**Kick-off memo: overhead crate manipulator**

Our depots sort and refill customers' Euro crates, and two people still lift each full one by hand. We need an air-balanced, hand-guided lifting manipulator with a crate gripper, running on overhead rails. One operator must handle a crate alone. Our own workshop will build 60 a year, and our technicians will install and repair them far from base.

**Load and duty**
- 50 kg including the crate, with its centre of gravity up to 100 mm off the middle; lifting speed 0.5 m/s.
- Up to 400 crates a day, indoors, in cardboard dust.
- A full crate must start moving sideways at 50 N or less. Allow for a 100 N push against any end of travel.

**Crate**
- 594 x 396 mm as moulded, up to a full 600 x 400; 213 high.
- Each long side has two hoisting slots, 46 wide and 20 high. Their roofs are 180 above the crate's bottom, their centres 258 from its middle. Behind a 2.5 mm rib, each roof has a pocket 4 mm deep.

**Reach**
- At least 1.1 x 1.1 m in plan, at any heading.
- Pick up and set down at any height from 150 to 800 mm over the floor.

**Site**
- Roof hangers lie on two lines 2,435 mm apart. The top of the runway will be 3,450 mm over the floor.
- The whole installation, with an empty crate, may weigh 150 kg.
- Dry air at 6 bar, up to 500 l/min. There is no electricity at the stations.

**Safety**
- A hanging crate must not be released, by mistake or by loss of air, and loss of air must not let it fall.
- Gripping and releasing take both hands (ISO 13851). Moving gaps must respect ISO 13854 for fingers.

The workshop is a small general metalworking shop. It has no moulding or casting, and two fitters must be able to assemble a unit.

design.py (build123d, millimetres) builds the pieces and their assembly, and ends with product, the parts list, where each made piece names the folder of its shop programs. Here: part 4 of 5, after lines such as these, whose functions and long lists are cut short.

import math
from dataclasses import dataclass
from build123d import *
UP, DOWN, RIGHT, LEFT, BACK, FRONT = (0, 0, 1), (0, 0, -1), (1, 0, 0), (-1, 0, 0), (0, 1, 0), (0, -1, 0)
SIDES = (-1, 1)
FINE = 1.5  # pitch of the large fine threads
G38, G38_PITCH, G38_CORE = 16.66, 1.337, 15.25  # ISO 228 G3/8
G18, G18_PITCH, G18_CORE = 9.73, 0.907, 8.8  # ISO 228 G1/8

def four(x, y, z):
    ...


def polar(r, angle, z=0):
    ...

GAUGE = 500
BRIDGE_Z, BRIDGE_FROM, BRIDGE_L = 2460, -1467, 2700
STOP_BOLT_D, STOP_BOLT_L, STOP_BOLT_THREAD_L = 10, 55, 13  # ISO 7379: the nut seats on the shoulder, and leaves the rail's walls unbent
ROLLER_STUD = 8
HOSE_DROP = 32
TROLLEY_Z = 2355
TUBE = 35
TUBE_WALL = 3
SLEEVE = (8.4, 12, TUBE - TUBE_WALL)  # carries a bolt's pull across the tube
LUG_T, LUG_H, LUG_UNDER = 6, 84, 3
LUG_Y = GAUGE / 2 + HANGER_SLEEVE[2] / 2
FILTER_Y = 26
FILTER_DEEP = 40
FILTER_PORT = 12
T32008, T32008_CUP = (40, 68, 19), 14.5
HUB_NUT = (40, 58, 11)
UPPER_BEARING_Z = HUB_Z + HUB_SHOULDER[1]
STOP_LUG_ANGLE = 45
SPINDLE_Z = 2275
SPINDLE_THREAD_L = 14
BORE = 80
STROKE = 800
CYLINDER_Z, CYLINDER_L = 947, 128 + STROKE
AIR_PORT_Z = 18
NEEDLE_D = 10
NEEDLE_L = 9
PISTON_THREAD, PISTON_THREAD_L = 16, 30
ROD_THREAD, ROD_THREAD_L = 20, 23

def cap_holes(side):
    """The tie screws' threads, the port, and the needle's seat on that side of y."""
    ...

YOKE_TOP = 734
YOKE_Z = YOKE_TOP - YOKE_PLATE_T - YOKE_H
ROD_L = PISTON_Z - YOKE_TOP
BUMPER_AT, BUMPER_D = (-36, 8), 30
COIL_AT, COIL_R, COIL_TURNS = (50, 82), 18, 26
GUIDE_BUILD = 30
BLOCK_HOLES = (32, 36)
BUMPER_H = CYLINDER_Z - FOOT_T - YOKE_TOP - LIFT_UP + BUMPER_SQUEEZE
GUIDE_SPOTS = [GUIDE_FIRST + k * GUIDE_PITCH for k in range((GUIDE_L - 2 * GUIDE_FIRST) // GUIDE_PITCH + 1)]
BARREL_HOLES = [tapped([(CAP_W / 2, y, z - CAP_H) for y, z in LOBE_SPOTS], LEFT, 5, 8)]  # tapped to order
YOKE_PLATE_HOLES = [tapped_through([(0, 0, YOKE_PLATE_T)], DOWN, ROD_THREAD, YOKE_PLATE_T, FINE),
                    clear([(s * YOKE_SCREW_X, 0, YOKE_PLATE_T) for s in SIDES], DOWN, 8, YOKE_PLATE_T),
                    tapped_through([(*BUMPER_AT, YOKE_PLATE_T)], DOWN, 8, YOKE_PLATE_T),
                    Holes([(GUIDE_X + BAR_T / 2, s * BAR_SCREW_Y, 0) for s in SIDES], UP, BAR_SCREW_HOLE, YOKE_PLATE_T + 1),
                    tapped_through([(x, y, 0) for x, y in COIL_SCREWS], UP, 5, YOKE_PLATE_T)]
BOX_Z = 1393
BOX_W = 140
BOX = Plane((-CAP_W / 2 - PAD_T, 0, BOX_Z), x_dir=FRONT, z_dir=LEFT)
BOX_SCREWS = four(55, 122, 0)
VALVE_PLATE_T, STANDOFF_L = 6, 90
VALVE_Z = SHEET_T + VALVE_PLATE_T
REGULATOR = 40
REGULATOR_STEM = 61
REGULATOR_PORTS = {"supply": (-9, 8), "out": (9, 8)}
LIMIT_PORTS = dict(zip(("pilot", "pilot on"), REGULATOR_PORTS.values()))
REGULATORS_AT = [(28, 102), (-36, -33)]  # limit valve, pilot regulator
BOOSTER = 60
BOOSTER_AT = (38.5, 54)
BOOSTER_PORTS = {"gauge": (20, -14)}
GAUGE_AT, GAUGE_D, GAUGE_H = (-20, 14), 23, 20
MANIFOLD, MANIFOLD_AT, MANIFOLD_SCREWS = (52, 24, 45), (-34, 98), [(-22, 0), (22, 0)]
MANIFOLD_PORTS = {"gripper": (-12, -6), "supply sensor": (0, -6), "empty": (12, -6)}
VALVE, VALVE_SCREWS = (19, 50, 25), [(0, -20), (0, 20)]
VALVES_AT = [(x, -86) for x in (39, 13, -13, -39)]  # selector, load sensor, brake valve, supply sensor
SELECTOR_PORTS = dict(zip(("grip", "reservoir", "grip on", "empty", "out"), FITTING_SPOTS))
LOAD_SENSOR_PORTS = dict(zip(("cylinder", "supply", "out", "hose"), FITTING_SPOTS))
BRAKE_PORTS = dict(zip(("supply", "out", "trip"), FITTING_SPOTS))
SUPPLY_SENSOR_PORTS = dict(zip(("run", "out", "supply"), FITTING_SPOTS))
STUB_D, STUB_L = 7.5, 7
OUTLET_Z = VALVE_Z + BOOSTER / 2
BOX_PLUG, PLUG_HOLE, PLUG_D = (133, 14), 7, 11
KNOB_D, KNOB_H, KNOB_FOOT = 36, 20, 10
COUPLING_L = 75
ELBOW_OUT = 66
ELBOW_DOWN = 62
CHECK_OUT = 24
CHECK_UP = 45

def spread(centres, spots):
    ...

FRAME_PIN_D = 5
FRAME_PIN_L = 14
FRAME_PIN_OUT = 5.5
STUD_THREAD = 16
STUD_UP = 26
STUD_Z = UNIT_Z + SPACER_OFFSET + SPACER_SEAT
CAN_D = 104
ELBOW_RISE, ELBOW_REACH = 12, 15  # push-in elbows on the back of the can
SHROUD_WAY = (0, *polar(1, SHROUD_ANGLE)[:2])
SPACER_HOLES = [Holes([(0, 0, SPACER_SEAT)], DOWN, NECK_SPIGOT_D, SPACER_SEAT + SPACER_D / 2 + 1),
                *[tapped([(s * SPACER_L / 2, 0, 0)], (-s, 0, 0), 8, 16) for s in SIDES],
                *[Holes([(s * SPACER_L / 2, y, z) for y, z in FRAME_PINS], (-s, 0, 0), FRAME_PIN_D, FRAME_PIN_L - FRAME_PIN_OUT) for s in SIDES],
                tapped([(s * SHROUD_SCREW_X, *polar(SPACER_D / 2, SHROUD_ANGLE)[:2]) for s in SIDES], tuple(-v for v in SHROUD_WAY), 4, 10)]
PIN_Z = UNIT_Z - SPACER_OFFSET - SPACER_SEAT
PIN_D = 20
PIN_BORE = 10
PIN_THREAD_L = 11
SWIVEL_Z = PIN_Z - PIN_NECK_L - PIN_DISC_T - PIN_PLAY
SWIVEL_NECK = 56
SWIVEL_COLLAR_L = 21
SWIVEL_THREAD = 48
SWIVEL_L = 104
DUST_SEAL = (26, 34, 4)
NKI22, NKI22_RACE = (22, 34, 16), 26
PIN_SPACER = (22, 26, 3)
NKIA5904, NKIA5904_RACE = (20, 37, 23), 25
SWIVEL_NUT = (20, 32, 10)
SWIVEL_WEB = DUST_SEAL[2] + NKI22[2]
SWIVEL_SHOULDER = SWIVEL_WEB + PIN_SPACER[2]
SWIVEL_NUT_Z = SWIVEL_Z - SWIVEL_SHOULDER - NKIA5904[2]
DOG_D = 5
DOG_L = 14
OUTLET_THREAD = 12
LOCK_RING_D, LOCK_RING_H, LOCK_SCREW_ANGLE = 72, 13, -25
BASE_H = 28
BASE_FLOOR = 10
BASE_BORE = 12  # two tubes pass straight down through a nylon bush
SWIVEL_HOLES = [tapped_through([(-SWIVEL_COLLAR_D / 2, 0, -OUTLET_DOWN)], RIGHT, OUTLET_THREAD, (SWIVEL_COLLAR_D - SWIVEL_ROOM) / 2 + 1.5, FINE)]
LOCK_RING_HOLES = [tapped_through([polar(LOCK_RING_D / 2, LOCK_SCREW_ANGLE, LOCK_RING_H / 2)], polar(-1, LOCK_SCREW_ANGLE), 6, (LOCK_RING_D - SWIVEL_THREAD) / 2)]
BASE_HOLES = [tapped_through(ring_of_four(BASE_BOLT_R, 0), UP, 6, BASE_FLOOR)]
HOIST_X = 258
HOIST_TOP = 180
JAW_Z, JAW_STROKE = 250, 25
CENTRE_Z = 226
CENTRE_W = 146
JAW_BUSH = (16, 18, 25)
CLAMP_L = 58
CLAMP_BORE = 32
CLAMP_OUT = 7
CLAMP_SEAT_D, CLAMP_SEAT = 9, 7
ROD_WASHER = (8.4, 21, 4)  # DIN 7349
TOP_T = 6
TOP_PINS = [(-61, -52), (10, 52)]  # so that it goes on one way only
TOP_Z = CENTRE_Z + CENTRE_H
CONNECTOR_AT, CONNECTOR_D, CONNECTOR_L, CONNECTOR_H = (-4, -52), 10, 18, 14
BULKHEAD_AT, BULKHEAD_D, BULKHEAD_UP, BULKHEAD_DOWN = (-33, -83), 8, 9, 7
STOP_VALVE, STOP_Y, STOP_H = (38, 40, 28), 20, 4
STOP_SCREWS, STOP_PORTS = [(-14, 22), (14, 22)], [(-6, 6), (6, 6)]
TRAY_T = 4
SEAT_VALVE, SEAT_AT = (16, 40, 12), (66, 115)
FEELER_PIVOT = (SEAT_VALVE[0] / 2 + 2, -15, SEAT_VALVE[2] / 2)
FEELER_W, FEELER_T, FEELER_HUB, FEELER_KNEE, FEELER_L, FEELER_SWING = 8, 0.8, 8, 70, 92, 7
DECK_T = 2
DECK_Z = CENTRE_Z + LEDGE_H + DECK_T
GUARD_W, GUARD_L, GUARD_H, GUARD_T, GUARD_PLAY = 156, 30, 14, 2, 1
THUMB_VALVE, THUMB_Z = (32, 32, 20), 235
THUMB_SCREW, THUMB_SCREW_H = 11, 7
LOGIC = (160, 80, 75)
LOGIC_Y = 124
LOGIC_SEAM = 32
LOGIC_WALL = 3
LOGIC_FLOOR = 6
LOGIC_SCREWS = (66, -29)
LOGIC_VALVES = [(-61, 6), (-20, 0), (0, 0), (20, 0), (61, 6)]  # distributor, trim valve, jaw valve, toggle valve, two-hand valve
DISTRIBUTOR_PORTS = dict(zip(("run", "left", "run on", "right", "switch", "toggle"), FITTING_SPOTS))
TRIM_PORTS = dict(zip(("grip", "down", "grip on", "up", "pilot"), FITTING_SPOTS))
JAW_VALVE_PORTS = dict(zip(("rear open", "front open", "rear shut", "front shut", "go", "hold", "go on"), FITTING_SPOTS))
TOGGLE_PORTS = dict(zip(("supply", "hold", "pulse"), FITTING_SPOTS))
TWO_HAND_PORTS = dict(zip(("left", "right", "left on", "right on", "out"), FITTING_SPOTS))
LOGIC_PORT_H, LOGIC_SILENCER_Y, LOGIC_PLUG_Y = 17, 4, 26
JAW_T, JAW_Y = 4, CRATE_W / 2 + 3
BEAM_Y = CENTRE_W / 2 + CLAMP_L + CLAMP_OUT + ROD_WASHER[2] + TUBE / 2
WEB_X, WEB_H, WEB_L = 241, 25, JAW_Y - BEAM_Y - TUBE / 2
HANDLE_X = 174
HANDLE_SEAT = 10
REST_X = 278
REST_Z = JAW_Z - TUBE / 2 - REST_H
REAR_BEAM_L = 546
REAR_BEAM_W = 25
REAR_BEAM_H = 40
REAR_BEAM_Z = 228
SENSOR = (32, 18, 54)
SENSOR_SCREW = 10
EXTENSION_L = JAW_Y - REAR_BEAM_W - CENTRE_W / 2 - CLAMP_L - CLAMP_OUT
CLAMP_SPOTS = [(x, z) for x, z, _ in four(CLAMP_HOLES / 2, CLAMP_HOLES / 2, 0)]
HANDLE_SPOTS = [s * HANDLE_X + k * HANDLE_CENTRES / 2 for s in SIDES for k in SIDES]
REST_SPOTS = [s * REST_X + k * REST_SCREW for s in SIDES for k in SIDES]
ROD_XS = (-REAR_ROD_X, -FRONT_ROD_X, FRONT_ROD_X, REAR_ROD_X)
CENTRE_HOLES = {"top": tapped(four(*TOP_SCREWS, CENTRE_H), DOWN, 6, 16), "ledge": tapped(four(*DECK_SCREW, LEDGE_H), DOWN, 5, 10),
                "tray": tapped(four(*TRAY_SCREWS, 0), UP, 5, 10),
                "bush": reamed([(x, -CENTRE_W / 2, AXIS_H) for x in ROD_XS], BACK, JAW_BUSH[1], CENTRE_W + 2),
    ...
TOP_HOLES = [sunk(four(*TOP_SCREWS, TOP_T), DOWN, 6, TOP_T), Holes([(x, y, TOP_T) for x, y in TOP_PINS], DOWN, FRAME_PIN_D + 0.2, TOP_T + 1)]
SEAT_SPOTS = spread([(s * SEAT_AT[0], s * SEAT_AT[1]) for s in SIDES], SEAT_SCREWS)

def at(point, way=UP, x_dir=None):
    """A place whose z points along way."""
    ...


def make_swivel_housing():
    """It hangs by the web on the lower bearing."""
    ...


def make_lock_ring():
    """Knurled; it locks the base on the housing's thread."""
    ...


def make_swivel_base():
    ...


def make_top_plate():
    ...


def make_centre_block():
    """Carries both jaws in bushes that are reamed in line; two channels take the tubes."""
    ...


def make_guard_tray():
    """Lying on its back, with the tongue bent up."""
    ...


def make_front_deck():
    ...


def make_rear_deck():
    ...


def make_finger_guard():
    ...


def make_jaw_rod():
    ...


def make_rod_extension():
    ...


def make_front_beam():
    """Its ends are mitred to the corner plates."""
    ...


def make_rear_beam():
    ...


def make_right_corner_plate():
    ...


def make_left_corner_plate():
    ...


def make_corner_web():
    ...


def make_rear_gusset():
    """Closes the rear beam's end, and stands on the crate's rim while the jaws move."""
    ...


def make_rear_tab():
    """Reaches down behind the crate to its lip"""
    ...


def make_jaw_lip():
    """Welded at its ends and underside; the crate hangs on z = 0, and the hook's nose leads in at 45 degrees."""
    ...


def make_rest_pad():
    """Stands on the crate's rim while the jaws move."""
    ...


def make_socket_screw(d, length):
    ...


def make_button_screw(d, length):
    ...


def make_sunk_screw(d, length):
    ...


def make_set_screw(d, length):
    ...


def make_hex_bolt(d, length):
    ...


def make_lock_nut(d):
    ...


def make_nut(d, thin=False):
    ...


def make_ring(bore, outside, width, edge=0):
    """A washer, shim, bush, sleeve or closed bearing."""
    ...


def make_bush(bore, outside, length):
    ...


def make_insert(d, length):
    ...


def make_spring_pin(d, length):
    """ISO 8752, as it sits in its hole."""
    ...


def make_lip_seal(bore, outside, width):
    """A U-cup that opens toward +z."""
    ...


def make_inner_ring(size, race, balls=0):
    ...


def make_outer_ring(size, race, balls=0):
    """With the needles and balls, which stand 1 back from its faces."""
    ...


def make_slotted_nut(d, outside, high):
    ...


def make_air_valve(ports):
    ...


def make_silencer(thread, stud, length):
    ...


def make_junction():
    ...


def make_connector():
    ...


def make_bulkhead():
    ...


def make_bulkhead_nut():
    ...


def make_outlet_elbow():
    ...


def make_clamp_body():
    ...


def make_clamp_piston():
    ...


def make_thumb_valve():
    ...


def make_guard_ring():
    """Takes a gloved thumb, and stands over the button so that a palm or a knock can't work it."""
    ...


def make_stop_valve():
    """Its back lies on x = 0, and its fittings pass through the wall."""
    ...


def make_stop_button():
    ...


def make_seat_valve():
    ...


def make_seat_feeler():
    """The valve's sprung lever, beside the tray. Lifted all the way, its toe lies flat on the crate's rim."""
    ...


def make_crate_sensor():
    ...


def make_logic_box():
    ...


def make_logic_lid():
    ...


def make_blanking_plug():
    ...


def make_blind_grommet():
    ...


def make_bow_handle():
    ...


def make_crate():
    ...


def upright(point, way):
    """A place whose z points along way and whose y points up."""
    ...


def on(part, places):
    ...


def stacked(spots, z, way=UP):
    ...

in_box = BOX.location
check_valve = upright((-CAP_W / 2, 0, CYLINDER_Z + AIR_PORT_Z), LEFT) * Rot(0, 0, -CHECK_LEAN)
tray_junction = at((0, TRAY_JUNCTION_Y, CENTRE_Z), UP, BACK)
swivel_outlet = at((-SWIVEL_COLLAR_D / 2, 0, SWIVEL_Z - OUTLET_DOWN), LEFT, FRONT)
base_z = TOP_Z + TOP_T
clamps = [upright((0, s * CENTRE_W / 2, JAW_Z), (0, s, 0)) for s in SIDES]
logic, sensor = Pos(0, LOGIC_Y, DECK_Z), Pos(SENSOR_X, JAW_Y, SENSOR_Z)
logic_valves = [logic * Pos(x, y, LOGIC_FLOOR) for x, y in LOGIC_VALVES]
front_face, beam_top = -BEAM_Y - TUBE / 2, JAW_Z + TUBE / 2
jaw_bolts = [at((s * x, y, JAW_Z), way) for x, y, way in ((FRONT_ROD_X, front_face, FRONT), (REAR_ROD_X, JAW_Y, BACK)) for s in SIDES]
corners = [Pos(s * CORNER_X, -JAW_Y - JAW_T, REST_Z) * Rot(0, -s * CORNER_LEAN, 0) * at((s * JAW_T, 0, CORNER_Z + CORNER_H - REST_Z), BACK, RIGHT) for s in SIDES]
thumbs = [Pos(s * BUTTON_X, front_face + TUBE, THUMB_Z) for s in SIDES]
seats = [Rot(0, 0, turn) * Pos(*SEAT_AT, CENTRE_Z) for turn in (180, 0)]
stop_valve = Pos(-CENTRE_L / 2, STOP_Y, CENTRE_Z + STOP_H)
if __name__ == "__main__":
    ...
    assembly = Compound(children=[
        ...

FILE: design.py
        Pos(0, 0, SWIVEL_Z - SWIVEL_SHOULDER) * make_ring(PIN_SPACER[0] + 0.1, *PIN_SPACER[1:]),  # Pin spacer-1
        Pos(0, 0, SWIVEL_NUT_Z) * make_inner_ring(NKIA5904, NKIA5904_RACE, 9),  # Swivel bearing inner ring-1
        at((0, 0, SWIVEL_NUT_Z), DOWN) * make_slotted_nut(*SWIVEL_NUT),  # Swivel nut-1

        Pos(0, 0, SWIVEL_Z) * make_swivel_housing(),  # Swivel housing-1
        Pos(0, 0, SWIVEL_Z - SWIVEL_WEB) * make_outer_ring(NKI22, NKI22_RACE),  # Needle bearing outer ring-1
        Pos(0, 0, SWIVEL_NUT_Z) * make_outer_ring(NKIA5904, NKIA5904_RACE, 9),  # Swivel bearing outer ring-1
        Pos(0, 0, SWIVEL_Z - DUST_SEAL[2]) * make_lip_seal(DUST_SEAL[0] - 0.5, DUST_SEAL[1] + 0.4, DUST_SEAL[2]),  # Dust seal-1
        swivel_outlet * make_outlet_elbow(),  # Outlet elbow-1
        Pos(0, 0, base_z + BASE_H) * make_lock_ring(),  # Lock ring-1
        at(polar(SWIVEL_THREAD / 2 + 12, LOCK_SCREW_ANGLE, base_z + BASE_H + LOCK_RING_H / 2), polar(1, LOCK_SCREW_ANGLE)) * make_set_screw(6, 12),  # Lock ring screw-1
        Pos(0, 0, base_z) * make_swivel_base(),  # Swivel base-1
        Pos(0, 0, TOP_Z) * make_bush(PIN_BORE, BASE_BORE, TOP_T + BASE_FLOOR),  # Tube bush-1
        Pos(0, 0, TOP_Z) * make_top_plate(),  # Top plate-1
        *on(make_socket_screw(6, 16), stacked(BASE_HOLES[0].spots, TOP_Z, DOWN)),  # Base screw
        *on(make_sunk_screw(6, 20), stacked(TOP_HOLES[0].spots, base_z)),  # Top plate screw
        Pos(0, 0, CENTRE_Z) * make_centre_block(),  # Centre block-1
        *on(make_spring_pin(FRAME_PIN_D, FRAME_PIN_L), stacked(TOP_PINS, TOP_Z + FRAME_PIN_OUT, DOWN)),  # Top plate pin
        Pos(*CONNECTOR_AT, TOP_Z) * make_connector(),  # Supply connector-1
        stop_valve * make_stop_valve(),  # Stop valve-1
        stop_valve * Pos(-STOP_VALVE[0] / 2, 0, STOP_VALVE[2]) * make_stop_button(),  # Stop button-1
        *on(make_socket_screw(4, 45), [stop_valve * at((-STOP_VALVE[0], y, z), LEFT) for y, z in STOP_SCREWS]),  # Stop valve screw
        *on(make_bush(*JAW_BUSH), [at((x, s * CENTRE_W / 2, JAW_Z), (0, -s, 0)) for s in SIDES for x in ROD_XS]),  # Jaw bush
        *on(make_clamp_body(), clamps),  # Jaw cylinder
        *on(make_clamp_piston(), clamps),  # Jaw piston
        *on(make_socket_screw(5, 60), [c * place for c in clamps for place in stacked(CLAMP_SPOTS, CLAMP_L - CLAMP_SEAT)]),  # Jaw cylinder screw
        at((0, 0, CENTRE_Z), DOWN, LEFT) * make_guard_tray(),  # Guard tray-1
        tray_junction * make_junction(),  # Tube junction-3
        *on(make_seat_valve(), seats),  # Seat valve
        *on(make_seat_feeler(), [s * Pos(FEELER_PIVOT) * Rot(-FEELER_SWING, 0, 0) for s in seats]),  # Seat feeler
        *on(make_button_screw(4, 16), stacked(SEAT_SPOTS, CENTRE_Z + SEAT_VALVE[2])),  # Seat valve screw
        *on(make_button_screw(5, 12), stacked(CENTRE_HOLES["tray"].spots, CENTRE_Z - TRAY_T, DOWN)),  # Tray screw
        at((0, 0, DECK_Z), DOWN, RIGHT) * make_front_deck(),  # Front deck-1
        at((0, 0, DECK_Z), DOWN, LEFT) * make_rear_deck(),  # Rear deck-1
        *on(make_button_screw(5, 10), stacked(CENTRE_HOLES["ledge"].spots, DECK_Z)),  # Deck screw
        Pos(*BULKHEAD_AT, DECK_Z) * make_bulkhead(),  # Bulkhead union-1
        at((*BULKHEAD_AT, DECK_Z - DECK_T), DOWN) * make_bulkhead_nut(),  # Bulkhead nut-1
        logic * make_logic_box(),  # Logic box-1
        logic * Pos(0, 0, LOGIC_SEAM) * make_logic_lid(),  # Logic lid-1
        *on(make_button_screw(4, 16), [logic * Pos(s * LOGIC_SCREWS[0], LOGIC_SCREWS[1], LOGIC_FLOOR) for s in SIDES]),  # Logic box screw
        *on(make_lock_nut(4), [logic * at((s * LOGIC_SCREWS[0], LOGIC_SCREWS[1], -DECK_T), DOWN) for s in SIDES]),  # Logic box nut
        *on(make_insert(4, LOGIC_FLOOR), [logic * place for place in stacked(spread(LOGIC_VALVES, VALVE_SCREWS), LOGIC_FLOOR)]),  # Valve insert
        logic_valves[0] * make_air_valve(DISTRIBUTOR_PORTS),  # Distributor-1
        logic_valves[1] * make_air_valve(TRIM_PORTS),  # Trim valve-1
        logic_valves[2] * make_air_valve(JAW_VALVE_PORTS),  # Jaw valve-1
        logic_valves[3] * make_air_valve(TOGGLE_PORTS),  # Toggle valve-1
        logic_valves[4] * make_air_valve(TWO_HAND_PORTS),  # Two-hand valve-1
        *on(make_socket_screw(4, 30), [logic * place for place in stacked(spread(LOGIC_VALVES, VALVE_SCREWS), LOGIC_FLOOR + VALVE[2])]),  # Logic valve screw
        logic * at((LOGIC[0] / 2, LOGIC_SILENCER_Y, LOGIC_PORT_H), RIGHT) * make_silencer(G18, 6, 16),  # Exhaust silencer-1
        *on(make_blanking_plug(), [logic * at((LOGIC[0] / 2, LOGIC_PLUG_Y, LOGIC_PORT_H), RIGHT), logic * at((0, -LOGIC[1] / 2, LOGIC_PORT_H), FRONT)]),  # Blanking plug
        in_box * at((BOX_W / 2, *BOX_PLUG), RIGHT) * make_blind_grommet(),  # Blind grommet-1

        *on(make_jaw_rod(), [b * at((0, 0, -TUBE_WALL), DOWN) for b in jaw_bolts]),  # Jaw rod
        *on(make_hex_bolt(8, 20), jaw_bolts),  # Jaw rod bolt
        Pos(0, -BEAM_Y, JAW_Z) * make_front_beam(),  # Front beam-1
        corners[0] * make_left_corner_plate(),  # Left corner plate-1
        corners[1] * make_right_corner_plate(),  # Right corner plate-1
        at((0, front_face + TUBE, DECK_Z - DECK_T - GUARD_PLAY), DOWN, FRONT) * make_finger_guard(),  # Finger guard-1
        *on(make_thumb_valve(), thumbs),  # Thumb valve
        *on(make_guard_ring(), [t * Pos(0, THUMB_VALVE[1] / 2, THUMB_VALVE[2]) for t in thumbs]),  # Guard ring
        *on(make_socket_screw(4, 35), [t * at((s * THUMB_SCREW, THUMB_VALVE[1], THUMB_SCREW_H), BACK) for t in thumbs for s in SIDES]),  # Thumb valve screw
        *on(make_corner_web(), [upright((s * WEB_X - JAW_T / 2, -JAW_Y, JAW_Z), RIGHT) for s in SIDES]),  # Corner web
        *on(make_jaw_lip(), [Pos(s * HOIST_X, k * JAW_Y, HOIST_TOP) * Rot(0, 0, 90 + 90 * k) for k in SIDES for s in SIDES]),  # Jaw lip
        clamps[0] * Pos(0, 0, CLAMP_L + CLAMP_OUT) * make_ring(*ROD_WASHER),  # Rod washer-1
        clamps[0] * Pos(0, 0, CLAMP_L + CLAMP_OUT + ROD_WASHER[2] + TUBE_WALL) * make_socket_screw(8, 16),  # Front piston screw-1
        *on(make_bow_handle(), [Pos(s * HANDLE_X, -BEAM_Y, beam_top) for s in SIDES]),  # Bow handle
        *on(make_socket_screw(8, 50), [Pos(x, -BEAM_Y, beam_top + HANDLE_SEAT) for x in HANDLE_SPOTS]),  # Handle screw
        *on(make_ring(*SLEEVE), [Pos(x, -BEAM_Y, beam_top - TUBE) for x in HANDLE_SPOTS]),  # Handle sleeve
        *on(make_nut(8, thin=True), [at((x, -BEAM_Y, beam_top - TUBE), DOWN) for x in HANDLE_SPOTS]),  # Handle nut
        *on(make_rest_pad(), [Pos(s * REST_X, -BEAM_Y, REST_Z) for s in SIDES]),  # Rest pad
        *on(make_button_screw(5, 40), [Pos(x, -BEAM_Y, beam_top) for x in REST_SPOTS]),  # Rest pad screw
        Pos(0, JAW_Y - REAR_BEAM_W / 2, REAR_BEAM_Z + REAR_BEAM_H / 2) * Rot(0, 0, 180) * make_rear_beam(),  # Rear beam-1
        *on(make_rear_gusset(), [upright((s * (REAR_BEAM_L + JAW_T) / 2 - JAW_T / 2, JAW_Y, REST_Z), RIGHT) for s in SIDES]),  # Rear gusset
        *on(make_rear_tab(), [upright((s * HOIST_X, JAW_Y, REAR_BEAM_Z + REAR_BEAM_H), BACK) for s in SIDES]),  # Rear tab
        clamps[1] * Pos(0, 0, CLAMP_L + CLAMP_OUT) * make_rod_extension(),  # Rod extension-1
        clamps[1] * Pos(0, 0, CLAMP_L + CLAMP_OUT + EXTENSION_L + TUBE_WALL) * make_socket_screw(8, 50),  # Rear piston screw-1
        sensor * make_crate_sensor(),  # Crate sensing valve-1
        *on(make_socket_screw(4, 50), [sensor * at((s * SENSOR_SCREW, SENSOR[1], 0), BACK) for s in SIDES]),  # Sensor screw
        *on(make_lock_nut(4), [sensor * at((s * SENSOR_SCREW, -REAR_BEAM_W, 0), FRONT) for s in SIDES]),  # Sensor nut
        Pos(0, 0, 0) * make_crate(),  # Crate-1
    ])

    # ============================================================ pieces

    SILVER, GREY, YELLOW, BLACK = "#b3b9bf paint", "#8e9297 paint", "#d2ab2a paint", "#17181a plastic"
    ZINC, ALUMINIUM, BLACK_PAINT, RUBBER = "zinc steel", "aluminium", "#131416 paint", "black rubber"
    S235, S355, DC01, AL6061, AL6063, POM = "mild steel S235", "structural steel S355", "steel DC01", "aluminium 6061-T6", "aluminium 6063-T6", "acetal (POM)"
    TURNING_STEEL = "free-cutting steel 11SMnPb30"

    def thread(male, d, pitch, start, way, length):
        return {"male": male, "d": d, "pitch": pitch, "from": list(start), "to": [a + length * b for a, b in zip(start, way)]}

    def tapped_in(*patterns):
        return [thread(False, h.tap, h.pitch, spot, h.along, h.tap_depth) for h in patterns if h.tap for spot in h.spots]

    def stud(d, pitch, length):
        return [thread(True, d, pitch, (0, 0, 0), DOWN, length)]

    def made(material, finish, *names, **more):
        return {name: {"folder": name.lower().replace(" ", "_"), "material": material, "finish": finish, **more} for name in names}

    def standard(size, *names, **more):
        return {name: {"bought": size, **more} for name in names}

    def unit(name, sold_as, material, finish, grams, **more):
        return standard(sold_as, name, material=material, finish=finish, grams=grams, **more)

    def seal(name, sold_as, grams, finish=RUBBER):
        return unit(name, sold_as, "rubber NBR", finish, grams)

    CYLINDER = f"low-friction air cylinder ISO 15552 {BORE}x{STROKE} with captive cushion needles, 10 bar"
    JAW_CYLINDER = f"compact air cylinder {CLAMP_BORE}x{JAW_STROKE} with elbows and pneumatic end switch, 6 bar"
    BEARING_STEEL = "bearing steel 100Cr6"
    PATCH = "with polyamide thread lock patch to DIN 267-28"  # for screws that clamp half their diameter or less, and stretch too little to stay tight
    pieces = {
        **made(AL6063, ALUMINIUM, "Runway rail", "Bridge rail"),
        **made(S235, "#2a2b2d paint", "Rail cap"),
        **made(S235, ZINC, "End carriage", "Runner plate", "Bridge bracket", "Coil bracket"),
        **made(TURNING_STEEL, ZINC, "Axle", "Rod extension"),
        **made(S235, "blackened steel", "Rest pad"),
        **made(POM, "white plastic", "Wheel"),
        **made(POM, BLACK, "Box pad"),
        **made(S235, SILVER, "Side bar", "Hanger lug"),
        **made(S235, GREY, "Cross member", "Tie plate", "Stop lug", "Drop plate", "Drop tube", "Foot collar", "Strap"),
        **made(S355, GREY, "Hub plate", "Foot flange"),
        **made(S355, GREY, "Head spindle", threads=[thread(True, HUB_NUT[0], FINE, (0, 0, UPPER_BEARING_Z + T32008[2] - SPINDLE_Z), UP, SPINDLE_THREAD_L)]),
        **made(S355, "#55585c paint", "Hub housing"),
        **made(AL6061, ALUMINIUM, "Foot plate", "Guide mount", "Guide bar", "Yoke block", "Valve plate", "Can plate", "Dome plate"),
        **made(AL6061, ALUMINIUM, "Yoke plate", threads=tapped_in(*YOKE_PLATE_HOLES)),
        **made(DC01, "#a3a1a3 paint", "Guide cover"),
        **made(DC01, "#a9b0bb paint", "Control box", "Box lid"),
        **made(S355, ZINC, "Hanger stud", threads=[thread(True, STUD_THREAD, FINE, (0, 0, YOKE_Z - STUD_Z), UP, STUD_UP)]),
        **made(S355, ZINC, "Spacer", threads=tapped_in(*SPACER_HOLES)),
        **made(AL6061, BLACK_PAINT, "Hub cap", "Reservoir can", "Reservoir dome", "Ribbed tube", "Centre block"),
        **made("aluminium 5052-H32", ALUMINIUM, "Shroud"),
        **made(S355, ZINC, "Swivel pin", threads=[thread(True, PIN_D, 1, (0, 0, SWIVEL_NUT_Z - PIN_Z), DOWN, PIN_THREAD_L)]),
        **made(TURNING_STEEL, ZINC, "Swivel housing", threads=[*tapped_in(*SWIVEL_HOLES), thread(True, SWIVEL_THREAD, FINE, (0, 0, -SWIVEL_L), UP, SWIVEL_L - SWIVEL_NECK - SWIVEL_COLLAR_L)]),
        **made(TURNING_STEEL, "blackened steel", "Lock ring", threads=[*tapped_in(*LOCK_RING_HOLES), thread(False, SWIVEL_THREAD, FINE, (0, 0, 0), UP, LOCK_RING_H)]),
        **made(TURNING_STEEL, ZINC, "Swivel base", threads=[*tapped_in(*BASE_HOLES), thread(False, SWIVEL_THREAD, FINE, (0, 0, BASE_H), DOWN, BASE_H - BASE_FLOOR)]),
        **made(S235, YELLOW, "Top plate", "Guard tray", "Front deck", "Rear deck", "Front beam", "Rear beam", "Left corner plate", "Right corner plate",
               "Corner web", "Rear gusset", "Rear tab", "Jaw lip", "Finger guard"),
        **made("hardened shaft steel", "chrome", "Jaw rod"),

        **standard(f"ISO7380 M4x10 {PATCH}", "Cover screw", "Shroud screw", finish=ZINC),
        **standard("ISO7380 M4x16", "Logic box screw", "Seat valve screw"),
        **standard(f"ISO7380 M5x10 {PATCH}", "Deck screw"),
        **standard("ISO7380 M5x12", "Tray screw", "Coil bracket screw"),
        **standard("ISO7380 M5x20", "Reservoir screw", "Mount foot screw", finish=ZINC),
        **standard("ISO7380 M5x40", "Rest pad screw"),
        **standard(f"ISO7380 M6x12 {PATCH}", "Lid screw"),
        **standard(f"ISO7380 M6x16 {PATCH}", "Rail cap screw"),
        **standard(f"ISO7380 M8x20 {PATCH}", "Bracket screw"),
        **standard("ISO7380 M8x30", "Guide bar screw", finish=ZINC),
        **standard("ISO7380 M8x55", "Tie bolt", finish=ZINC),
        **standard("ISO4762 M4x30", "Valve screw", "Logic valve screw"),
        **standard("ISO4762 M4x35", "Thumb valve screw"),
        **standard("ISO4762 M4x45", "Regulator screw", "Stop valve screw"),
        **standard("ISO4762 M4x50", "Manifold screw", "Sensor screw"),
        **standard("ISO4762 M4x65", "Booster screw"),
        **standard("ISO4762 M5x10", "Ball block screw"),
        **standard("ISO4762 M5x16", "Mount screw"),
        **standard("ISO4762 M5x25", "Profile rail screw"),
        **standard("ISO4762 M5x45", "Filter screw"),
        **standard("ISO4762 M5x60", "Jaw cylinder screw"),
        **standard("ISO4762 M6x16", "Base screw"),
        **standard("ISO4762 M6x20", "Hub screw"),
        **standard("ISO4762 M6x120", "Strap screw", finish=ZINC),
        **standard("ISO4762 M8x16", "Front piston screw"),
        **standard("ISO4762 M8x30", "Anchor screw", "Yoke screw", finish=ZINC),
        **standard("ISO4762 M8x50", "Rear piston screw", "Handle screw"),
        **standard("ISO4762 M10x30", "Flange screw", finish=ZINC),
        **standard("ISO10642 M6x20", "Top plate screw"),
        **standard("ISO10642 M8x20", "Plate screw", finish=ZINC),
        **standard("ISO10642 M10x25", "Foot plate screw"),
        **standard(f"ISO4017 M8x20 {PATCH}", "Jaw rod bolt"),
        **standard("ISO4017 M10x45", "Bridge bolt"),
        **standard("ISO4017 M12x40", "Hanger bolt"),
        **standard("ISO10511 M4", "Logic box nut", "Sensor nut"),
        **standard("ISO7040 M8", "Buffer nut", "Tie nut"),
        **standard("ISO7040 M10", "Bridge nut"),
        **standard("ISO7040 M12", "Hanger nut"),
        **standard("ISO4032 M16x1.5", "Stud nut"),
        **standard("ISO4035 M8", "Handle nut", "Knob nut"),
        **standard("ISO4035 M20x1.5", "Rod nut"),
        **standard("ISO7089 M12", "Hanger washer"),
        **standard(f"INSERT M4x{LOGIC_FLOOR}", "Valve insert"),
        **standard("BEARING 6000", "Wheel bearing"),
        **standard("ORING 80x2", "Can O-ring"),
        **standard("ORING 52x2", "Dome O-ring"),
        **standard("ORING 17.5x1.5", "Tube O-ring"),

        **standard(f"spring pin ISO 8752 {FRAME_PIN_D}x{FRAME_PIN_L}", "Frame pin", "Top plate pin", material="spring steel", finish="blackened steel", grams=1.3),
        **unit("Buffer bolt", f"shoulder screw ISO 7379 {STOP_BOLT_D}x{STOP_BOLT_L} M8", "steel", ZINC, 48, threads=[thread(True, 8, 1.25, (0, 0, -STOP_BOLT_L), DOWN, STOP_BOLT_THREAD_L)]),
        **unit("Buffer washer", "spacer ring 10.2x16x2", "steel", ZINC, 1.9),
        **unit("Guide bar washer", "small washer ISO 7092 8.4x15x1.6", "steel", ZINC, 1.5),
        **unit("Lock ring screw", "set screw M6x12 with brass pad", "steel", "blackened steel", 2, threads=stud(6, 1, 12)),
        **unit("Guide roller", "stud guide roller M5, 19x6 acetal tyre on a sealed bearing", "steel", "white plastic", 9, threads=stud(5, 0.8, ROLLER_STUD)),
        **unit("Hanger sleeve", "spacer sleeve 12.5x17x12", "steel", ZINC, 10),
        **unit("Bridge sleeve", "spacer sleeve 10.5x16x20", "steel", ZINC, 18),
        **unit("Hanger pad", "cellular polyurethane washer 17x24x2", "foam", RUBBER, 0.2),
        **unit("Bridge pad", "cellular polyurethane washer 16x26x6", "foam", RUBBER, 1),
        **unit("Swivel stop pin", f"hardened dowel pin ISO 8734 {DOG_D}x{DOG_L}", BEARING_STEEL, "steel", 2.1),
        **unit("Rod washer", "thick washer DIN 7349 8.4x21x4", "steel", ZINC, 9),
        **standard("spacer sleeve 8.4x12x32", "Tie sleeve", "Handle sleeve", material="steel", finish=ZINC, grams=14),
        **unit("Wheel circlip", "circlip DIN 471 10x1", "spring steel", "blackened steel", 0.4, flexible=True),
        **unit("Slot nut", "T-slot nut M8", "steel", ZINC, 34, threads=[thread(False, 8, 1.25, (0, 0, 0), DOWN, 8)]),
        **unit("Track nut", "track nut M8", "steel", ZINC, 70, threads=[thread(False, 8, 1.25, (0, 0, 0), DOWN, 8)]),
        **unit("Anchor foot", "festoon end clamp with quick coupling", "PA6", BLACK, 30),
        **unit("Anchor elbow", "festoon end clamp with quick coupling", "brass", "chrome", 60),
        **unit("Anchor coupling", "festoon end clamp with quick coupling", "PA6", BLACK, 40),
        **unit("Carrier glider", "festoon hose carrier", "PA6", "light grey plastic", 40),
        **unit("Carrier saddle", "festoon hose carrier", "PA6", BLACK, 60),
        **unit("Tube plug", "square tube plug 35x35x3", "LDPE", BLACK, 6),
        **unit("Filter regulator", "filter regulator G1/4, 40 um, with lockable shut-off, 10 bar", "aluminium", "#c5c8c4 plastic", 290),
        **unit("Lower bearing cup", "tapered roller bearing 32909 45x68x15", BEARING_STEEL, "steel", 70),
        **unit("Lower bearing cone", "tapered roller bearing 32909 45x68x15", BEARING_STEEL, "steel", 115),
        **unit("Upper bearing cup", "tapered roller bearing 32008X 40x68x19", BEARING_STEEL, "steel", 95),
        **unit("Upper bearing cone", "tapered roller bearing 32008X 40x68x19", BEARING_STEEL, "steel", 180),
        **unit("Needle bearing outer ring", "needle bearing NKI 22/16 22x34x16", BEARING_STEEL, "steel", 34),
        **unit("Needle bearing inner ring", "needle bearing NKI 22/16 22x34x16", BEARING_STEEL, "steel", 18),
        **unit("Swivel bearing outer ring", "needle and angular contact ball bearing NKIA 5904 20x37x23", BEARING_STEEL, "steel", 66),
        **unit("Swivel bearing inner ring", "needle and angular contact ball bearing NKIA 5904 20x37x23", BEARING_STEEL, "steel", 37),
        **unit("Pin spacer", "spacer ring 22x26x3", "steel", "steel", 3.5),
        **unit("Barrel", CYLINDER, AL6063, ALUMINIUM, 5200, threads=tapped_in(*BARREL_HOLES)),
        **unit("Rod cap", CYLINDER, "aluminium", ALUMINIUM, 850, threads=tapped_in(*cap_holes(-1))),
        **unit("Top cap", CYLINDER, "aluminium", ALUMINIUM, 720, threads=tapped_in(*cap_holes(1))),
        **unit("Cushion needle", CYLINDER, "brass", "blackened steel", 6, threads=stud(NEEDLE_D, 1, NEEDLE_L)),
        **unit("Piston", CYLINDER, "aluminium", ALUMINIUM, 650, threads=[thread(False, PISTON_THREAD, FINE, (0, 0, 0), UP, PISTON_THREAD_L + 4)]),
        **unit("Piston rod", CYLINDER, "steel C45", "chrome", 3600, threads=[*stud(ROD_THREAD, FINE, ROD_THREAD_L), thread(True, PISTON_THREAD, FINE, (0, 0, ROD_L), UP, PISTON_THREAD_L)]),
        **unit("Spindle shim", "shim ring DIN 988 40x50x1", "steel", "steel", 5),
        **unit("Spindle nut", "self-locking slotted nut M40x1.5", "steel", ZINC, 105, threads=[thread(False, HUB_NUT[0], FINE, (0, 0, 0), UP, HUB_NUT[2])]),
        **unit("Swivel nut", "self-locking slotted nut M20x1", "steel", ZINC, 33, threads=[thread(False, PIN_D, 1, (0, 0, 0), UP, SWIVEL_NUT[2])]),
        **unit("Jaw bush", "wrapped bronze bush 16x18x25", "phosphor bronze", "bronze", 11),
        **seal("Dust seal", "shaft seal 26x34x4", 2),
        **seal("Grommet", "rubber grommet 12x15x1.5", 1),
        **seal("Blind grommet", "blind rubber grommet 7x1.5", 0.4),
        **unit("Tube bush", "nylon bush 10x12x16", "PA6", BLACK, 0.6),
        **seal("Lid gasket", "rubber edge gasket", 20),
        **unit("Travel buffer", "track end stop with rubber buffer 32x40", "rubber NR", RUBBER, 36),
        **unit("End stop", "track end stop with rubber buffer 32x40", "aluminium", ALUMINIUM, 92),
        **unit("Lift bumper", f"conical rubber buffer {BUMPER_D}x{BUMPER_H} M8", "rubber NR", RUBBER, 50, threads=stud(8, 1.25, 10)),
        **unit("Breather silencer", "sintered silencer G3/8 with 6 mm throttle", "brass", "brass", 22, threads=stud(G38, G38_PITCH, 9)),
        **unit("Booster silencer", "sintered silencer G3/8", "brass", "brass", 22, threads=stud(G38, G38_PITCH, 9)),
        **unit("Exhaust silencer", "sintered silencer G1/8", "brass", "brass", 7, threads=stud(G18, G18_PITCH, 6)),
        **unit("Check valve", "piloted check valve G3/8 with 6 mm restrictor, sense port and manual exhaust, 10 bar", "brass", "chrome", 130, threads=[*stud(G38, G38_PITCH, 11), thread(False, 12, FINE, (0, CHECK_UP, CHECK_OUT), FRONT, 10)]),
        **unit("Hose end", "crimped hose end M12x1.5", "steel", ZINC, 45, threads=stud(12, FINE, 9)),
        **unit("Hose elbow", "crimped hose elbow G3/8", "steel", ZINC, 130, threads=stud(G38, G38_PITCH, 10)),
        **unit("Brass coupling", "brass hose coupling G3/8", "brass", "brass", 260, threads=[*stud(G38, G38_PITCH, 13), thread(False, G38, G38_PITCH, (0, 0, COUPLING_L), DOWN, 11)]),
        **unit("Ball block", "ball block R1622 size 20", BEARING_STEEL, "steel", 350,
               threads=[thread(False, 5, 0.8, spot, DOWN, 7.5) for spot in four(BLOCK_HOLES[0] / 2, BLOCK_HOLES[1] / 2, GUIDE_BUILD)]),
        **unit("Profile rail", "profile rail R1605 size 20 x 1100", BEARING_STEEL, "steel", 2640),
        **unit("Standoff", "hexagon spacer M6x90", "steel", ZINC, 55, threads=[thread(False, 6, 1, (0, 0, 0), UP, 14), thread(False, 6, 1, (0, 0, STANDOFF_L), DOWN, 14)]),
        **unit("Pilot regulator", "precision pressure regulator with push-in fittings and M8 stem, 0.1 to 4 bar", "aluminium", "#77797c paint", 190,
               threads=[thread(True, 8, 1.25, (0, REGULATOR_STEM, REGULATOR / 2), FRONT, 20)]),
        **unit("Limit valve", "relief valve with push-in fittings and M8 stem, 0.7 to 2 bar", "aluminium", "#77797c paint", 190,
               threads=[thread(True, 8, 1.25, (0, REGULATOR_STEM, REGULATOR / 2), FRONT, 20)]),
        **unit("Star knob", "star knob 36 M8", "PA6", BLACK, 14, threads=[thread(False, 8, 1.25, (0, 0, 0), UP, KNOB_FOOT + 1)]),
        **unit("Booster", "volume booster 1:1 G3/8, 10 bar", "aluminium", ALUMINIUM, 560,
               threads=[thread(False, G38, G38_PITCH, (BOOSTER / 2, 0, BOOSTER / 2), LEFT, 14), thread(False, G38, G38_PITCH, (0, 0, BOOSTER), DOWN, 12),
                        thread(False, G18, G18_PITCH, (*GAUGE_AT, BOOSTER), DOWN, 9)]),
        **unit("Pressure gauge", "pressure gauge 23 G1/8, 0 to 4 bar", "brass", BLACK, 20, threads=stud(G18, G18_PITCH, 7)),
        **unit("Manifold", "air manifold with push-in fittings", "aluminium", "#2c5aa0 paint", 110),
        **unit("Selector valve", "air-piloted 5/2 selector valve", "aluminium", ALUMINIUM, 80),
        **unit("Load sensing valve", "differential 3/2 pressure sensing valve, open above 0.2 bar", "aluminium", ALUMINIUM, 80),
        **unit("Brake valve", "air-piloted 3/2 valve, normally open", "aluminium", ALUMINIUM, 70),
        **unit("Trim valve", "air-piloted 5/3 valve, closed centre, with two throttles", "aluminium", ALUMINIUM, 85),
        **unit("Supply sensing valve", "adjustable 3/2 pressure sensing valve, open above 4 bar", "aluminium", ALUMINIUM, 80),
        **unit("Distributor", "air distributor with six push-in fittings", "aluminium", "#2c5aa0 paint", 60),
        **unit("Jaw valve", "air-piloted 5/2 valve with piloted check valves", "aluminium", ALUMINIUM, 95),
        **unit("Toggle valve", "pneumatic binary toggle valve", "aluminium", ALUMINIUM, 80),
        **unit("Two-hand valve", "two-hand control valve", "aluminium", ALUMINIUM, 80),
        **unit("Crate sensing valve", "plunger 3/2 valve, 12 travel", "aluminium", BLACK_PAINT, 70),
        **unit("Thumb valve", "push-button 3/2 valve with 20 button and guard ring", "aluminium", BLACK_PAINT, 55),
        **unit("Guard ring", "push-button 3/2 valve with 20 button and guard ring", "aluminium", BLACK_PAINT, 3),
        **unit("Stop valve", "3/2 dump valve with latching, lockable mushroom button", "aluminium", BLACK_PAINT, 110),
        **unit("Stop button", "3/2 dump valve with latching, lockable mushroom button", "PA6", "#c0281e plastic", 9),
        **unit("Seat valve", "3/2 limit valve with sprung lever", "aluminium", BLACK_PAINT, 24),
        **unit("Seat feeler", "3/2 limit valve with sprung lever", "spring steel", "blackened steel", 7.5),
        **unit("Tube junction", "multi-tube connector, four separate push-in passages, M5 stud", "PA6", BLACK, 18, threads=stud(5, 0.8, 5)),
        **unit("Supply connector", "push-in elbow union 4 with M5 stud", "PA6", BLACK, 4, threads=stud(5, 0.8, 5)),
        **unit("Bulkhead union", "push-in bulkhead union 3, M8x0.75", "brass", "brass", 6, threads=stud(BULKHEAD_D, 0.75, BULKHEAD_DOWN)),
        **unit("Bulkhead nut", "thin nut M8x0.75, 10 across", "brass", "brass", 1, threads=[thread(False, BULKHEAD_D, 0.75, (0, 0, 0), UP, 3)]),
        **unit("Hose union", "straight push-in union 10", "PA6", BLACK, 12),
        **unit("Inlet elbow", "push-in elbow G1/8 for 6 tube", "brass", BLACK, 14, threads=stud(G18, G18_PITCH, 8)),
        **unit("Push-in elbow", "push-in elbow G1/8", "brass", BLACK, 12, threads=stud(G18, G18_PITCH, 8)),
        **unit("Outlet elbow", "conduit elbow M12x1.5", "brass", "chrome", 60, threads=stud(OUTLET_THREAD, FINE, 11)),
        **unit("Jaw cylinder", JAW_CYLINDER, "aluminium", ALUMINIUM, 235),
        **unit("Jaw piston", JAW_CYLINDER, "steel", "chrome", 85, threads=[thread(False, 8, 1.25, (0, 0, CLAMP_L + CLAMP_OUT), DOWN, 13)]),
        **unit("Logic box", "enclosure 160x80x75", "ABS", "#cfd2cc plastic", 150,
               threads=[thread(False, G18, G18_PITCH, (LOGIC[0] / 2, LOGIC_SILENCER_Y, LOGIC_PORT_H), LEFT, LOGIC_WALL)]),
        **unit("Logic lid", "enclosure 160x80x75", "ABS", "#cfd2cc plastic", 115),
        **unit("Blanking plug", "blanking plug 7", "LDPE", BLACK, 0.3),
        **unit("Bow handle", "bow handle 179, M8 at 150 centres", "PA6-GF30", "#26272a plastic", 85),
        **unit("Crate", "Euro crate 600x400x213", "PP", "#1450a8 plastic", 2100, prop=True),
    }

    # ============================================================ order of assembly

    def copies(*items):
        """Names of copies, from "Piece", ("Piece", count) or ("Piece", first, last) with a step if need be."""
        names = []
        for item in items:
            name, *span = (item, 1) if isinstance(item, str) else item
            first, last, step = (1, *span, 1) if len(span) == 1 else (*span, 1)[:3]
            names += [name] if name.startswith("@") else [f"{name}-{n}" for n in range(first, last + 1, step)]
        return names

    def one(name, n):
        return (name, n, n)

    def lay(*items):
        return {"put": copies(*items)}

    def put(way, travel, *items, **more):
        return {"put": copies(*items), "from": list(way), "travel": travel, **more}

    def group(name, *steps):
        return {"group": name, "steps": list(steps)}

    def seen(place, spot, way):
        """A point and a direction of a placed piece, in the machine's frame."""
        frame = Plane(place)
        return tuple(frame.from_local_coords(spot)), tuple(frame.from_local_coords(way) - frame.origin)

    def wheel_set(name, plate, first, last, rollers, near, far):
        """A plate with the axles first to last, on both ends of each a bearing, a wheel and a circlip, and its two guide rollers."""
        return group(name, lay(plate), put(far, 35, ("Axle", first, last)), put(DOWN, 20, ("Guide roller", rollers, rollers + 1)),
                     *[put(way, 20, (piece, 2 * first - 1 + k, 2 * last, 2)) for piece in ("Wheel bearing", "Wheel", "Wheel circlip") for k, way in enumerate((near, far))])

    def close_rails(first, low, high, across, back):
        """Buffers and end caps of a pair of rails."""
        ends = [(k + first, way) for k, way in enumerate((low, high))]
        return [*[put(way, 580, ("Travel buffer", n, n + 2, 2), ("End stop", n, n + 2, 2)) for n, way in ends],
                put(across, 15, ("Buffer washer", first, first + 3)), put(across, 75, ("Buffer bolt", first, first + 3)), put(back, 20, ("Buffer nut", first, first + 3)),
                *[step for n, way in ends for step in (put(way, 10, ("Rail cap", n, n + 2, 2)), put(way, 20, ("Rail cap screw", 2 * n - 1, 2 * n), ("Rail cap screw", 2 * n + 3, 2 * n + 4)))]]

    front_jaw = copies("Front beam", "Left corner plate", "Right corner plate", ("Corner web", 2), ("Jaw lip", 2), ("Jaw rod", 2), ("Jaw rod bolt", 2), "Jaw piston",
                       "Rod washer", "Front piston screw", ("Bow handle", 2), ("Handle screw", 4), ("Handle sleeve", 4), ("Handle nut", 4), ("Rest pad", 2), ("Rest pad screw", 4),
                       "Finger guard", ("Thumb valve", 2), ("Guard ring", 2), ("Thumb valve screw", 4))
    rear_jaw = copies("Rear beam", ("Rear gusset", 2), ("Rear tab", 2), ("Jaw lip", 3, 4), ("Jaw rod", 3, 4), ("Jaw rod bolt", 3, 4), one("Jaw piston", 2),
                      "Rod extension", "Rear piston screw", "Crate sensing valve", ("Sensor screw", 2), ("Sensor nut", 2))
    shroud_in = [tuple(k * v for k, v in zip((1, 1, s), SHROUD_WAY)) for s in (1, -1)]

    order = [
        lay(("Runway rail", 2)),
        *[wheel_set(f"end carriage {n}", one("End carriage", n), 4 * n - 3, 4 * n, 2 * n - 1, LEFT, RIGHT) for n in (1, 2)],
        *[put(BACK, 780, f"@end carriage {n}") for n in (1, 2)],
        *close_rails(1, FRONT, BACK, RIGHT, LEFT),
        put(LEFT, 25, ("Bridge sleeve", 4)), put(LEFT, 15, ("Bridge pad", 1, 7, 2)), put(RIGHT, 15, ("Bridge pad", 2, 8, 2)),
        *[group(f"bridge rail {n}", lay(one("Bridge rail", n)), put(LEFT, 200, ("Slot nut", 2 * n - 1, 2 * n)), put(RIGHT, 200, ("Slot nut", 2 * n + 3, 2 * n + 4)),
                *[put(UP, 45, (piece, 2 * n - 1, 2 * n), (piece, 2 * n + 3, 2 * n + 4)) for piece in ("Bridge bracket", "Bracket screw")]) for n in (1, 2)],
        *[put(DOWN, 60, f"@bridge rail {n}") for n in (1, 2)],
        put(LEFT, 50, ("Bridge bolt", 4)), put(RIGHT, 20, ("Bridge nut", 4)),
        put(LEFT, 650, "Carrier glider", "Carrier saddle"), put(LEFT, 80, "Track nut"),
        put(DOWN, 20, "Anchor foot", "Anchor elbow", "Anchor coupling"), put(DOWN, 100, "Anchor screw"),

        group("front side bar", lay("Side bar"), put(BACK, 20, ("Hanger lug", 2)), put(UP, 40, ("Tie sleeve", 3))),
        group("rear side bar", lay(one("Side bar", 2)), put(FRONT, 20, ("Hanger lug", 3, 4)), put(UP, 40, ("Tie sleeve", 4, 6))),
        group("centre frame", lay("Hub plate"), put(DOWN, 20, ("Cross member", 2)), put(UP, 20, ("Tie plate", 2))),
        group("drop tube", lay("Drop tube"), put(DOWN, 20, "Drop plate"), put(UP, 20, one("Drop plate", 2)), put(DOWN, 20, "Foot collar"),
              put(DOWN, 20, "Foot flange"), put(UP, 20, "Head spindle"), put(polar(1, STOP_LUG_ANGLE), 20, "Stop lug")),
        *[wheel_set(f"runner {n}", one("Runner plate", n), 7 + 2 * n, 8 + 2 * n, 2 * n + 3, FRONT, BACK) for n in (1, 2, 3, 4)],
        group("hub", lay("Hub housing"), put(DOWN, 35, "Lower bearing cup", "Lower bearing cone")),
        *[group(f"hanger {n}", lay(f"@runner {n}"), put(out, 15, one("Hanger sleeve", n)), put(out, 10, one("Hanger pad", 2 * n - 1)), put(inward, 10, one("Hanger pad", 2 * n)))
          for n, out, inward in ((1, FRONT, BACK), (2, FRONT, BACK), (3, BACK, FRONT), (4, BACK, FRONT))],
        group("trolley", lay("@centre frame"), put(DOWN, 100, "@front side bar"), put(DOWN, 100, "@rear side bar"), put(DOWN, 60, ("Tie bolt", 6)), put(UP, 20, ("Tie nut", 6)),
              put(LEFT, 20, ("Tube plug", 1, 3, 2)), put(RIGHT, 20, ("Tube plug", 2, 4, 2)), *[put(UP, 50, f"@hanger {n}") for n in (1, 2, 3, 4)],
              *[step for n, out, inward in ((1, FRONT, BACK), (3, BACK, FRONT)) for step in (
                  put(out, 10, ("Hanger washer", 2 * n - 1, 2 * n + 1, 2)), put(out, 45, ("Hanger bolt", n, n + 1)),
                  put(inward, 25, ("Hanger washer", 2 * n, 2 * n + 2, 2)), put(inward, 25, ("Hanger nut", n, n + 1)))],
              put(FRONT, 50, "Filter regulator"), put(FRONT, 50, ("Filter screw", 2)), put(UP, 130, "@hub"), put(UP, 25, ("Hub screw", 4)),
              put(DOWN, 160, "@drop tube"), put(UP, 40, "Spindle shim"), put(UP, 40, "Upper bearing cup", "Upper bearing cone"), put(UP, 20, "Spindle nut"), put(UP, 20, "Hub cap")),
        put(RIGHT, 1600, "@trolley"),
        *close_rails(5, LEFT, RIGHT, FRONT, BACK),

        group("guide", lay("Guide bar"), put(LEFT, 20, "Profile rail"), put(LEFT, 35, ("Profile rail screw", len(GUIDE_SPOTS))),
              put(DOWN, 500, ("Ball block", 2)), put(LEFT, 20, "Guide mount"), put(LEFT, 20, ("Ball block screw", 8))),
        group("yoke plate", lay("Yoke plate"), put(UP, 20, "Lift bumper"), put(DOWN, 10, "Coil bracket"), put(DOWN, 20, ("Coil bracket screw", 2)), put(BACK, 20, one("Tube junction", 2))),
        group("lower strap", lay("Strap"), put(RIGHT, 20, "Tube junction")),
        group("control box", lay("Control box"), put(UP, 10, "Grommet"), put(DOWN, 10, ("Grommet", 2, 4, 2)), put(LEFT, 100, "Valve plate"), put(FRONT, 10, "Blind grommet"),
              {"put": copies("Limit valve"), "path": [[0, 0, -25], [-100, 0, 0]]}, put(LEFT, 100, "Pilot regulator"), put(LEFT, 100, ("Regulator screw", 4)),
              put(UP, 20, "Knob nut"), {"put": copies(one("Knob nut", 2)), "path": [[0, 0, 20], [-100, 0, 0]]},
              put(UP, 15, "Star knob"), {"put": copies(one("Star knob", 2)), "path": [[0, 0, 15], [-100, 0, 0]]},
              put(LEFT, 100, "Booster", "Manifold", "Selector valve", "Load sensing valve", "Brake valve", "Supply sensing valve"),
              put(LEFT, 100, ("Booster screw", 2), ("Manifold screw", 2), ("Valve screw", 8)), put(LEFT, 40, "Booster silencer"), put(LEFT, 40, "Pressure gauge"),
              put(FRONT, 20, "Brass coupling"), put(FRONT, 20, "Hose elbow")),
        group("lift axis", lay("Barrel", "Rod cap", "Top cap", ("Cushion needle", 2), "Piston", "Piston rod"),
              put(LEFT, 20, "Breather silencer"), put(LEFT, 20, "Check valve"), put(seen(check_valve, (0, 0, 0), BACK)[1], 20, "Hose end"),
              put(DOWN, 260, "Foot plate"), put(DOWN, 30, ("Foot plate screw", 4)), put(RIGHT, 20, "@lower strap"), put(RIGHT, 20, one("Strap", 2)),
              put(RIGHT, 130, ("Strap screw", 4)), put(LEFT, 30, "Box pad"), put(LEFT, 30, "@control box"),
              put(LEFT, 100, ("Standoff", 4)), put(LEFT, 15, "Lid gasket"), put(LEFT, 20, "Box lid"), put(LEFT, 20, ("Lid screw", 4)),
              put(RIGHT, 60, "@guide"), put(RIGHT, 25, ("Mount screw", 4)), put(DOWN, 25, ("Mount foot screw", 2)),
              put(DOWN, 40, "@yoke plate"), put(DOWN, 20, "Rod nut"), put(DOWN, 10, ("Guide bar washer", 2)), put(DOWN, 35, ("Guide bar screw", 2)),
              put(RIGHT, 80, "Guide cover"), put(FRONT, 15, ("Cover screw", 3)), put(BACK, 15, ("Cover screw", 4, 6))),
        put(DOWN, 60, "@lift axis"), put(LEFT, 400, "Hose union"),
        *[{"put": copies(("Flange screw", n, n + 2, 2)), "path": [[0, 0, 35], [0, 400 * s, 0]]} for n, s in enumerate(SIDES, 1)],

        group("can", lay("Reservoir can"), put(RIGHT, 10, "Can O-ring"), put(RIGHT, 10, "Can plate"), put(RIGHT, 25, ("Reservoir screw", 4)), put(BACK, 15, "Inlet elbow", "Push-in elbow")),
        group("dome", lay("Reservoir dome"), put(LEFT, 10, "Dome O-ring"), put(LEFT, 10, "Dome plate"), put(LEFT, 25, ("Reservoir screw", 5, 8))),
        group("ribbed tube", lay("Ribbed tube"), put(LEFT, 10, "Tube O-ring"), put(RIGHT, 10, one("Tube O-ring", 2))),
        group("upper spacer", lay("Spacer"), put(UP, 25, "Hanger stud"), put(LEFT, 15, ("Frame pin", 4)), put(RIGHT, 15, ("Frame pin", 5, 8))),
        group("lower spacer", lay(one("Spacer", 2)), put(DOWN, 25, "Swivel pin"), put(DOWN, 15, "Swivel stop pin"), put(RIGHT, 15, ("Frame pin", 9, 12)), put(LEFT, 15, ("Frame pin", 13, 16))),
        group("shroud", lay("Shroud"), put(shroud_in[1], 10, one("Grommet", 3))),
        group("swivel housing", lay("Swivel housing"), put(UP, 25, "Needle bearing outer ring", "Needle bearing inner ring"), put(UP, 10, "Dust seal"), put(DOWN, 90, "Pin spacer"),
              put(DOWN, 90, "Swivel bearing outer ring", "Swivel bearing inner ring")),
        group("top plate", lay("Top plate"), put(UP, 10, "Swivel base"), put(DOWN, 20, ("Base screw", 4)), put(DOWN, 20, "Tube bush")),
        group("intermediate unit", lay("@can"), put(RIGHT, 20, "@upper spacer"), put(RIGHT, 20, "@lower spacer"), put(LEFT, 25, ("Plate screw", 2)), put(RIGHT, 20, "@ribbed tube"), put(RIGHT, 20, "@dome"),
              put(RIGHT, 25, ("Plate screw", 3, 4)), put(DOWN, 70, "@swivel housing"), put(DOWN, 70, "Swivel nut"), put(LEFT, 20, "Outlet elbow"),
              put(DOWN, 35, "Lock ring"), put(DOWN, 30, "@top plate"), put(polar(1, LOCK_SCREW_ANGLE), 20, "Lock ring screw"), put(BACK, 80, "@shroud"),
              put(shroud_in[0], 15, ("Shroud screw", 2)), put(shroud_in[1], 15, ("Shroud screw", 3, 4)), put(UP, 25, "Yoke block"), put(UP, 35, "Stud nut")),
        put(DOWN, 30, "@intermediate unit"), put(UP, 35, ("Yoke screw", 2)),

        group("front jaw frame", lay("Front beam"), put(FRONT, 20, ("Corner web", 2)), put(LEFT, 80, "Left corner plate"), put(RIGHT, 80, "Right corner plate"), put(BACK, 20, ("Jaw lip", 2)),
              put(BACK, 20, "Finger guard")),
        group("front jaw", lay("@front jaw frame"), put(BACK, 40, ("Jaw rod", 2)), put(FRONT, 25, ("Jaw rod bolt", 2)), put(UP, 20, ("Bow handle", 2)), put(UP, 70, ("Handle screw", 4)),
              put(DOWN, 100, ("Handle sleeve", 4)), put(DOWN, 100, ("Handle nut", 4)), put(DOWN, 100, ("Rest pad", 2)), put(UP, 60, ("Rest pad screw", 4)),
              put(BACK, 20, ("Thumb valve", 2), ("Guard ring", 2)), put(BACK, 40, ("Thumb valve screw", 4))),
        group("rear jaw frame", lay("Rear beam"), put(LEFT, 20, "Rear gusset"), put(RIGHT, 20, one("Rear gusset", 2)), put(BACK, 20, ("Rear tab", 2)), put(FRONT, 20, ("Jaw lip", 3, 4))),
        group("rear jaw", lay("@rear jaw frame"), put(FRONT, 30, ("Jaw rod", 3, 4)), put(BACK, 25, ("Jaw rod bolt", 3, 4)),
              put(BACK, 20, "Crate sensing valve"), put(BACK, 55, ("Sensor screw", 2)), put(FRONT, 15, ("Sensor nut", 2))),
        group("guard tray", lay("Guard tray"), put(UP, 20, ("Seat valve", 2), ("Seat feeler", 2)), put(UP, 20, ("Seat valve screw", 4)), put(UP, 20, one("Tube junction", 3))),
        group("front deck", lay("Front deck"), put(UP, 15, "Bulkhead union"), put(DOWN, 15, "Bulkhead nut")),
        group("logic box", lay("Logic box"), put(UP, 40, ("Valve insert", 10))),
        group("rear deck", lay("Rear deck"), put(UP, 10, "@logic box"), put(UP, 40, ("Logic box screw", 2)), put(DOWN, 40, ("Logic box nut", 2)),
              put(UP, 40, "Distributor", "Trim valve", "Jaw valve", "Toggle valve", "Two-hand valve"), put(UP, 40, ("Logic valve screw", 10)),
              put(RIGHT, 15, "Exhaust silencer", "Blanking plug"), put(FRONT, 10, one("Blanking plug", 2)), put(UP, 15, "Logic lid")),
        group("gripper", lay("Centre block"), put(FRONT, 30, ("Jaw bush", 4)), put(BACK, 30, ("Jaw bush", 5, 8)),
              *[step for n, way in ((1, FRONT), (2, BACK)) for step in (put(way, 20, one("Jaw cylinder", n), one("Jaw piston", n)), put(way, 80, ("Jaw cylinder screw", 4 * n - 3, 4 * n)))],
              put(FRONT, 300, "@front jaw"), put(DOWN, 40, "Rod washer"), put(FRONT, 50, "Front piston screw"), put(BACK, 300, "@rear jaw"), put(UP, 40, "Rod extension"), put(BACK, 80, "Rear piston screw"),
              put(DOWN, 40, "@guard tray"), put(DOWN, 20, ("Tray screw", 4)), put(UP, 60, "@front deck"), put(UP, 60, "@rear deck"), put(UP, 20, ("Deck screw", 4)),
              put(UP, 15, ("Top plate pin", 2), "Supply connector"), put(LEFT, 20, "Stop valve", "Stop button"), put(LEFT, 50, ("Stop valve screw", 2))),
        put(DOWN, 80, "@gripper"), put(UP, 25, ("Top plate screw", 4)),
        put(DOWN, 100, "Crate", aside={**{name: [0, -JAW_STROKE, 0] for name in front_jaw}, **{name: [0, JAW_STROKE, 0] for name in rear_jaw}}),
    ]

    # ============================================================ hoses and tubes

    def way_of(body, *stops):
        """Points on one body; each is (x, y, z) or ((x, y, z), direction)."""
        return [(body, *(stop if len(stop) == 2 else (stop, None))) for stop in stops]

    def hose(d, finish, *ways):
        """A hose through points; where no direction is given it heads from the point before to the one after."""
        stops = [stop for way in ways for stop in way]
        spots = [Vector(stop[1]) for stop in stops]
        heading = lambda k: (spots[min(k + 1, len(spots) - 1)] - spots[k]).normalized() + (spots[k] - spots[k - 1]).normalized() if 0 < k < len(spots) - 1 else spots[k or 1] - spots[(k or 1) - 1]
        return {"d": d, "finish": finish, "through": [[body, [round(v, 1) for v in spots[k]], [round(v, 3) for v in (Vector(way) if way else heading(k)).normalized()]]
                                                      for k, (body, _, way) in enumerate(stops)]}

    def boxed(x, y, z, way=None):
        spot = tuple(BOX.from_local_coords((x, y, z)))
        return (spot, tuple(BOX.from_local_coords(way) - BOX.origin)) if way else spot

    def fittings(centre, ports, high):
        """The mouths of a valve's fittings, by name."""
        return {name: (centre[0] + x, centre[1] + y, high + STUB_L) for name, (x, y) in ports.items()}

    def arch(a, b, top):
        """From one upright fitting over to another, at the height top."""
        across = Vector(b[0] - a[0], b[1] - a[1], 0)
        bend, way = across.normalized() * min(16, 0.49 * across.length, top - max(a[2], b[2]) - 1), tuple(across.normalized())
        return [(*a, UP), (a[0], a[1], top - bend.length, UP), (a[0] + bend.X, a[1] + bend.Y, top, way), (b[0] - bend.X, b[1] - bend.Y, top, way), (b[0], b[1], top - bend.length, DOWN), (*b, DOWN)]

    def pilot(*stops):
        return hose(4, PILOT, way_of("head", *[boxed(*stop) for stop in stops]))

    def coil(r, phase, upper_tail, lower_tail):
        """A recoil tube: stretched at the top, closed up by its weight at the bottom. So many degrees at each end are unwound to a tail, which sweeps into its collet."""
        top, bottom, whole = BOX_Z - BOX_SCREWS[-1][1] - 36, YOKE_TOP + 44, 360 * COIL_TURNS
        wound = whole - upper_tail - lower_tail
        count, stops = round(wound / 90), []
        for k in range(count + 1):
            turned = upper_tail + wound * k / count
            share, angle = turned / whole, phase + turned
            x, y, _ = polar(r, angle)
            fall = (top - bottom) * (1.5 - share) / (2 * math.pi * COIL_TURNS)
            stops += way_of("head" if share < 0.4 else "slide", ((COIL_AT[0] + x, COIL_AT[1] + y, top - (top - bottom) * share * (1.5 - share / 2)), polar(r, angle + 90, -fall)))
        return stops

    SUPPLY, PILOT, SIGNAL, COILED = "#8fb0cc plastic", "#2a62c9 plastic", "#d9d4c4 plastic", "#1b3c9c plastic"
    manifold, booster = fittings(MANIFOLD_AT, MANIFOLD_PORTS, VALVE_Z + MANIFOLD[2]), fittings(BOOSTER_AT, BOOSTER_PORTS, VALVE_Z + BOOSTER)
    limit, empty = [fittings(spot, ports, VALVE_Z + REGULATOR) for spot, ports in zip(REGULATORS_AT, (LIMIT_PORTS, REGULATOR_PORTS))]
    selector, load_sensor, brake, supply_sensor = [fittings(spot, ports, VALVE_Z + VALVE[2])
                                                   for spot, ports in zip(VALVES_AT, (SELECTOR_PORTS, LOAD_SENSOR_PORTS, BRAKE_PORTS, SUPPLY_SENSOR_PORTS))]
    distributor, trim, jaw_valve, toggle, two_hand = [
        {name: way_of("gripper", (spot, UP)) for name, spot in fittings((x, y + LOGIC_Y), ports, DECK_Z + LOGIC_FLOOR + VALVE[2]).items()}
        for (x, y), ports in zip(LOGIC_VALVES, (DISTRIBUTOR_PORTS, TRIM_PORTS, JAW_VALVE_PORTS, TOGGLE_PORTS, TWO_HAND_PORTS))]
    rear_y, festoon_z = GAUGE / 2, BRIDGE_Z - HOSE_DROP
    filter_y, filter_z = LUG_Y - FILTER_DEEP / 2, TROLLEY_Z - LUG_UNDER + FILTER_Y - FILTER_PORT
    outlet_x, outlet_y, outlet_z = boxed(BOX_W / 2 + COUPLING_L + ELBOW_OUT, BOOSTER_AT[1] - ELBOW_DOWN, OUTLET_Z)
    inlet_x, inlet_y, inlet_z = boxed(MANIFOLD_AT[0], MANIFOLD_AT[1] + MANIFOLD[1] / 2, OUTLET_Z)
    check_z, can_y = CYLINDER_Z + AIR_PORT_Z, CAN_D / 2 + ELBOW_RISE
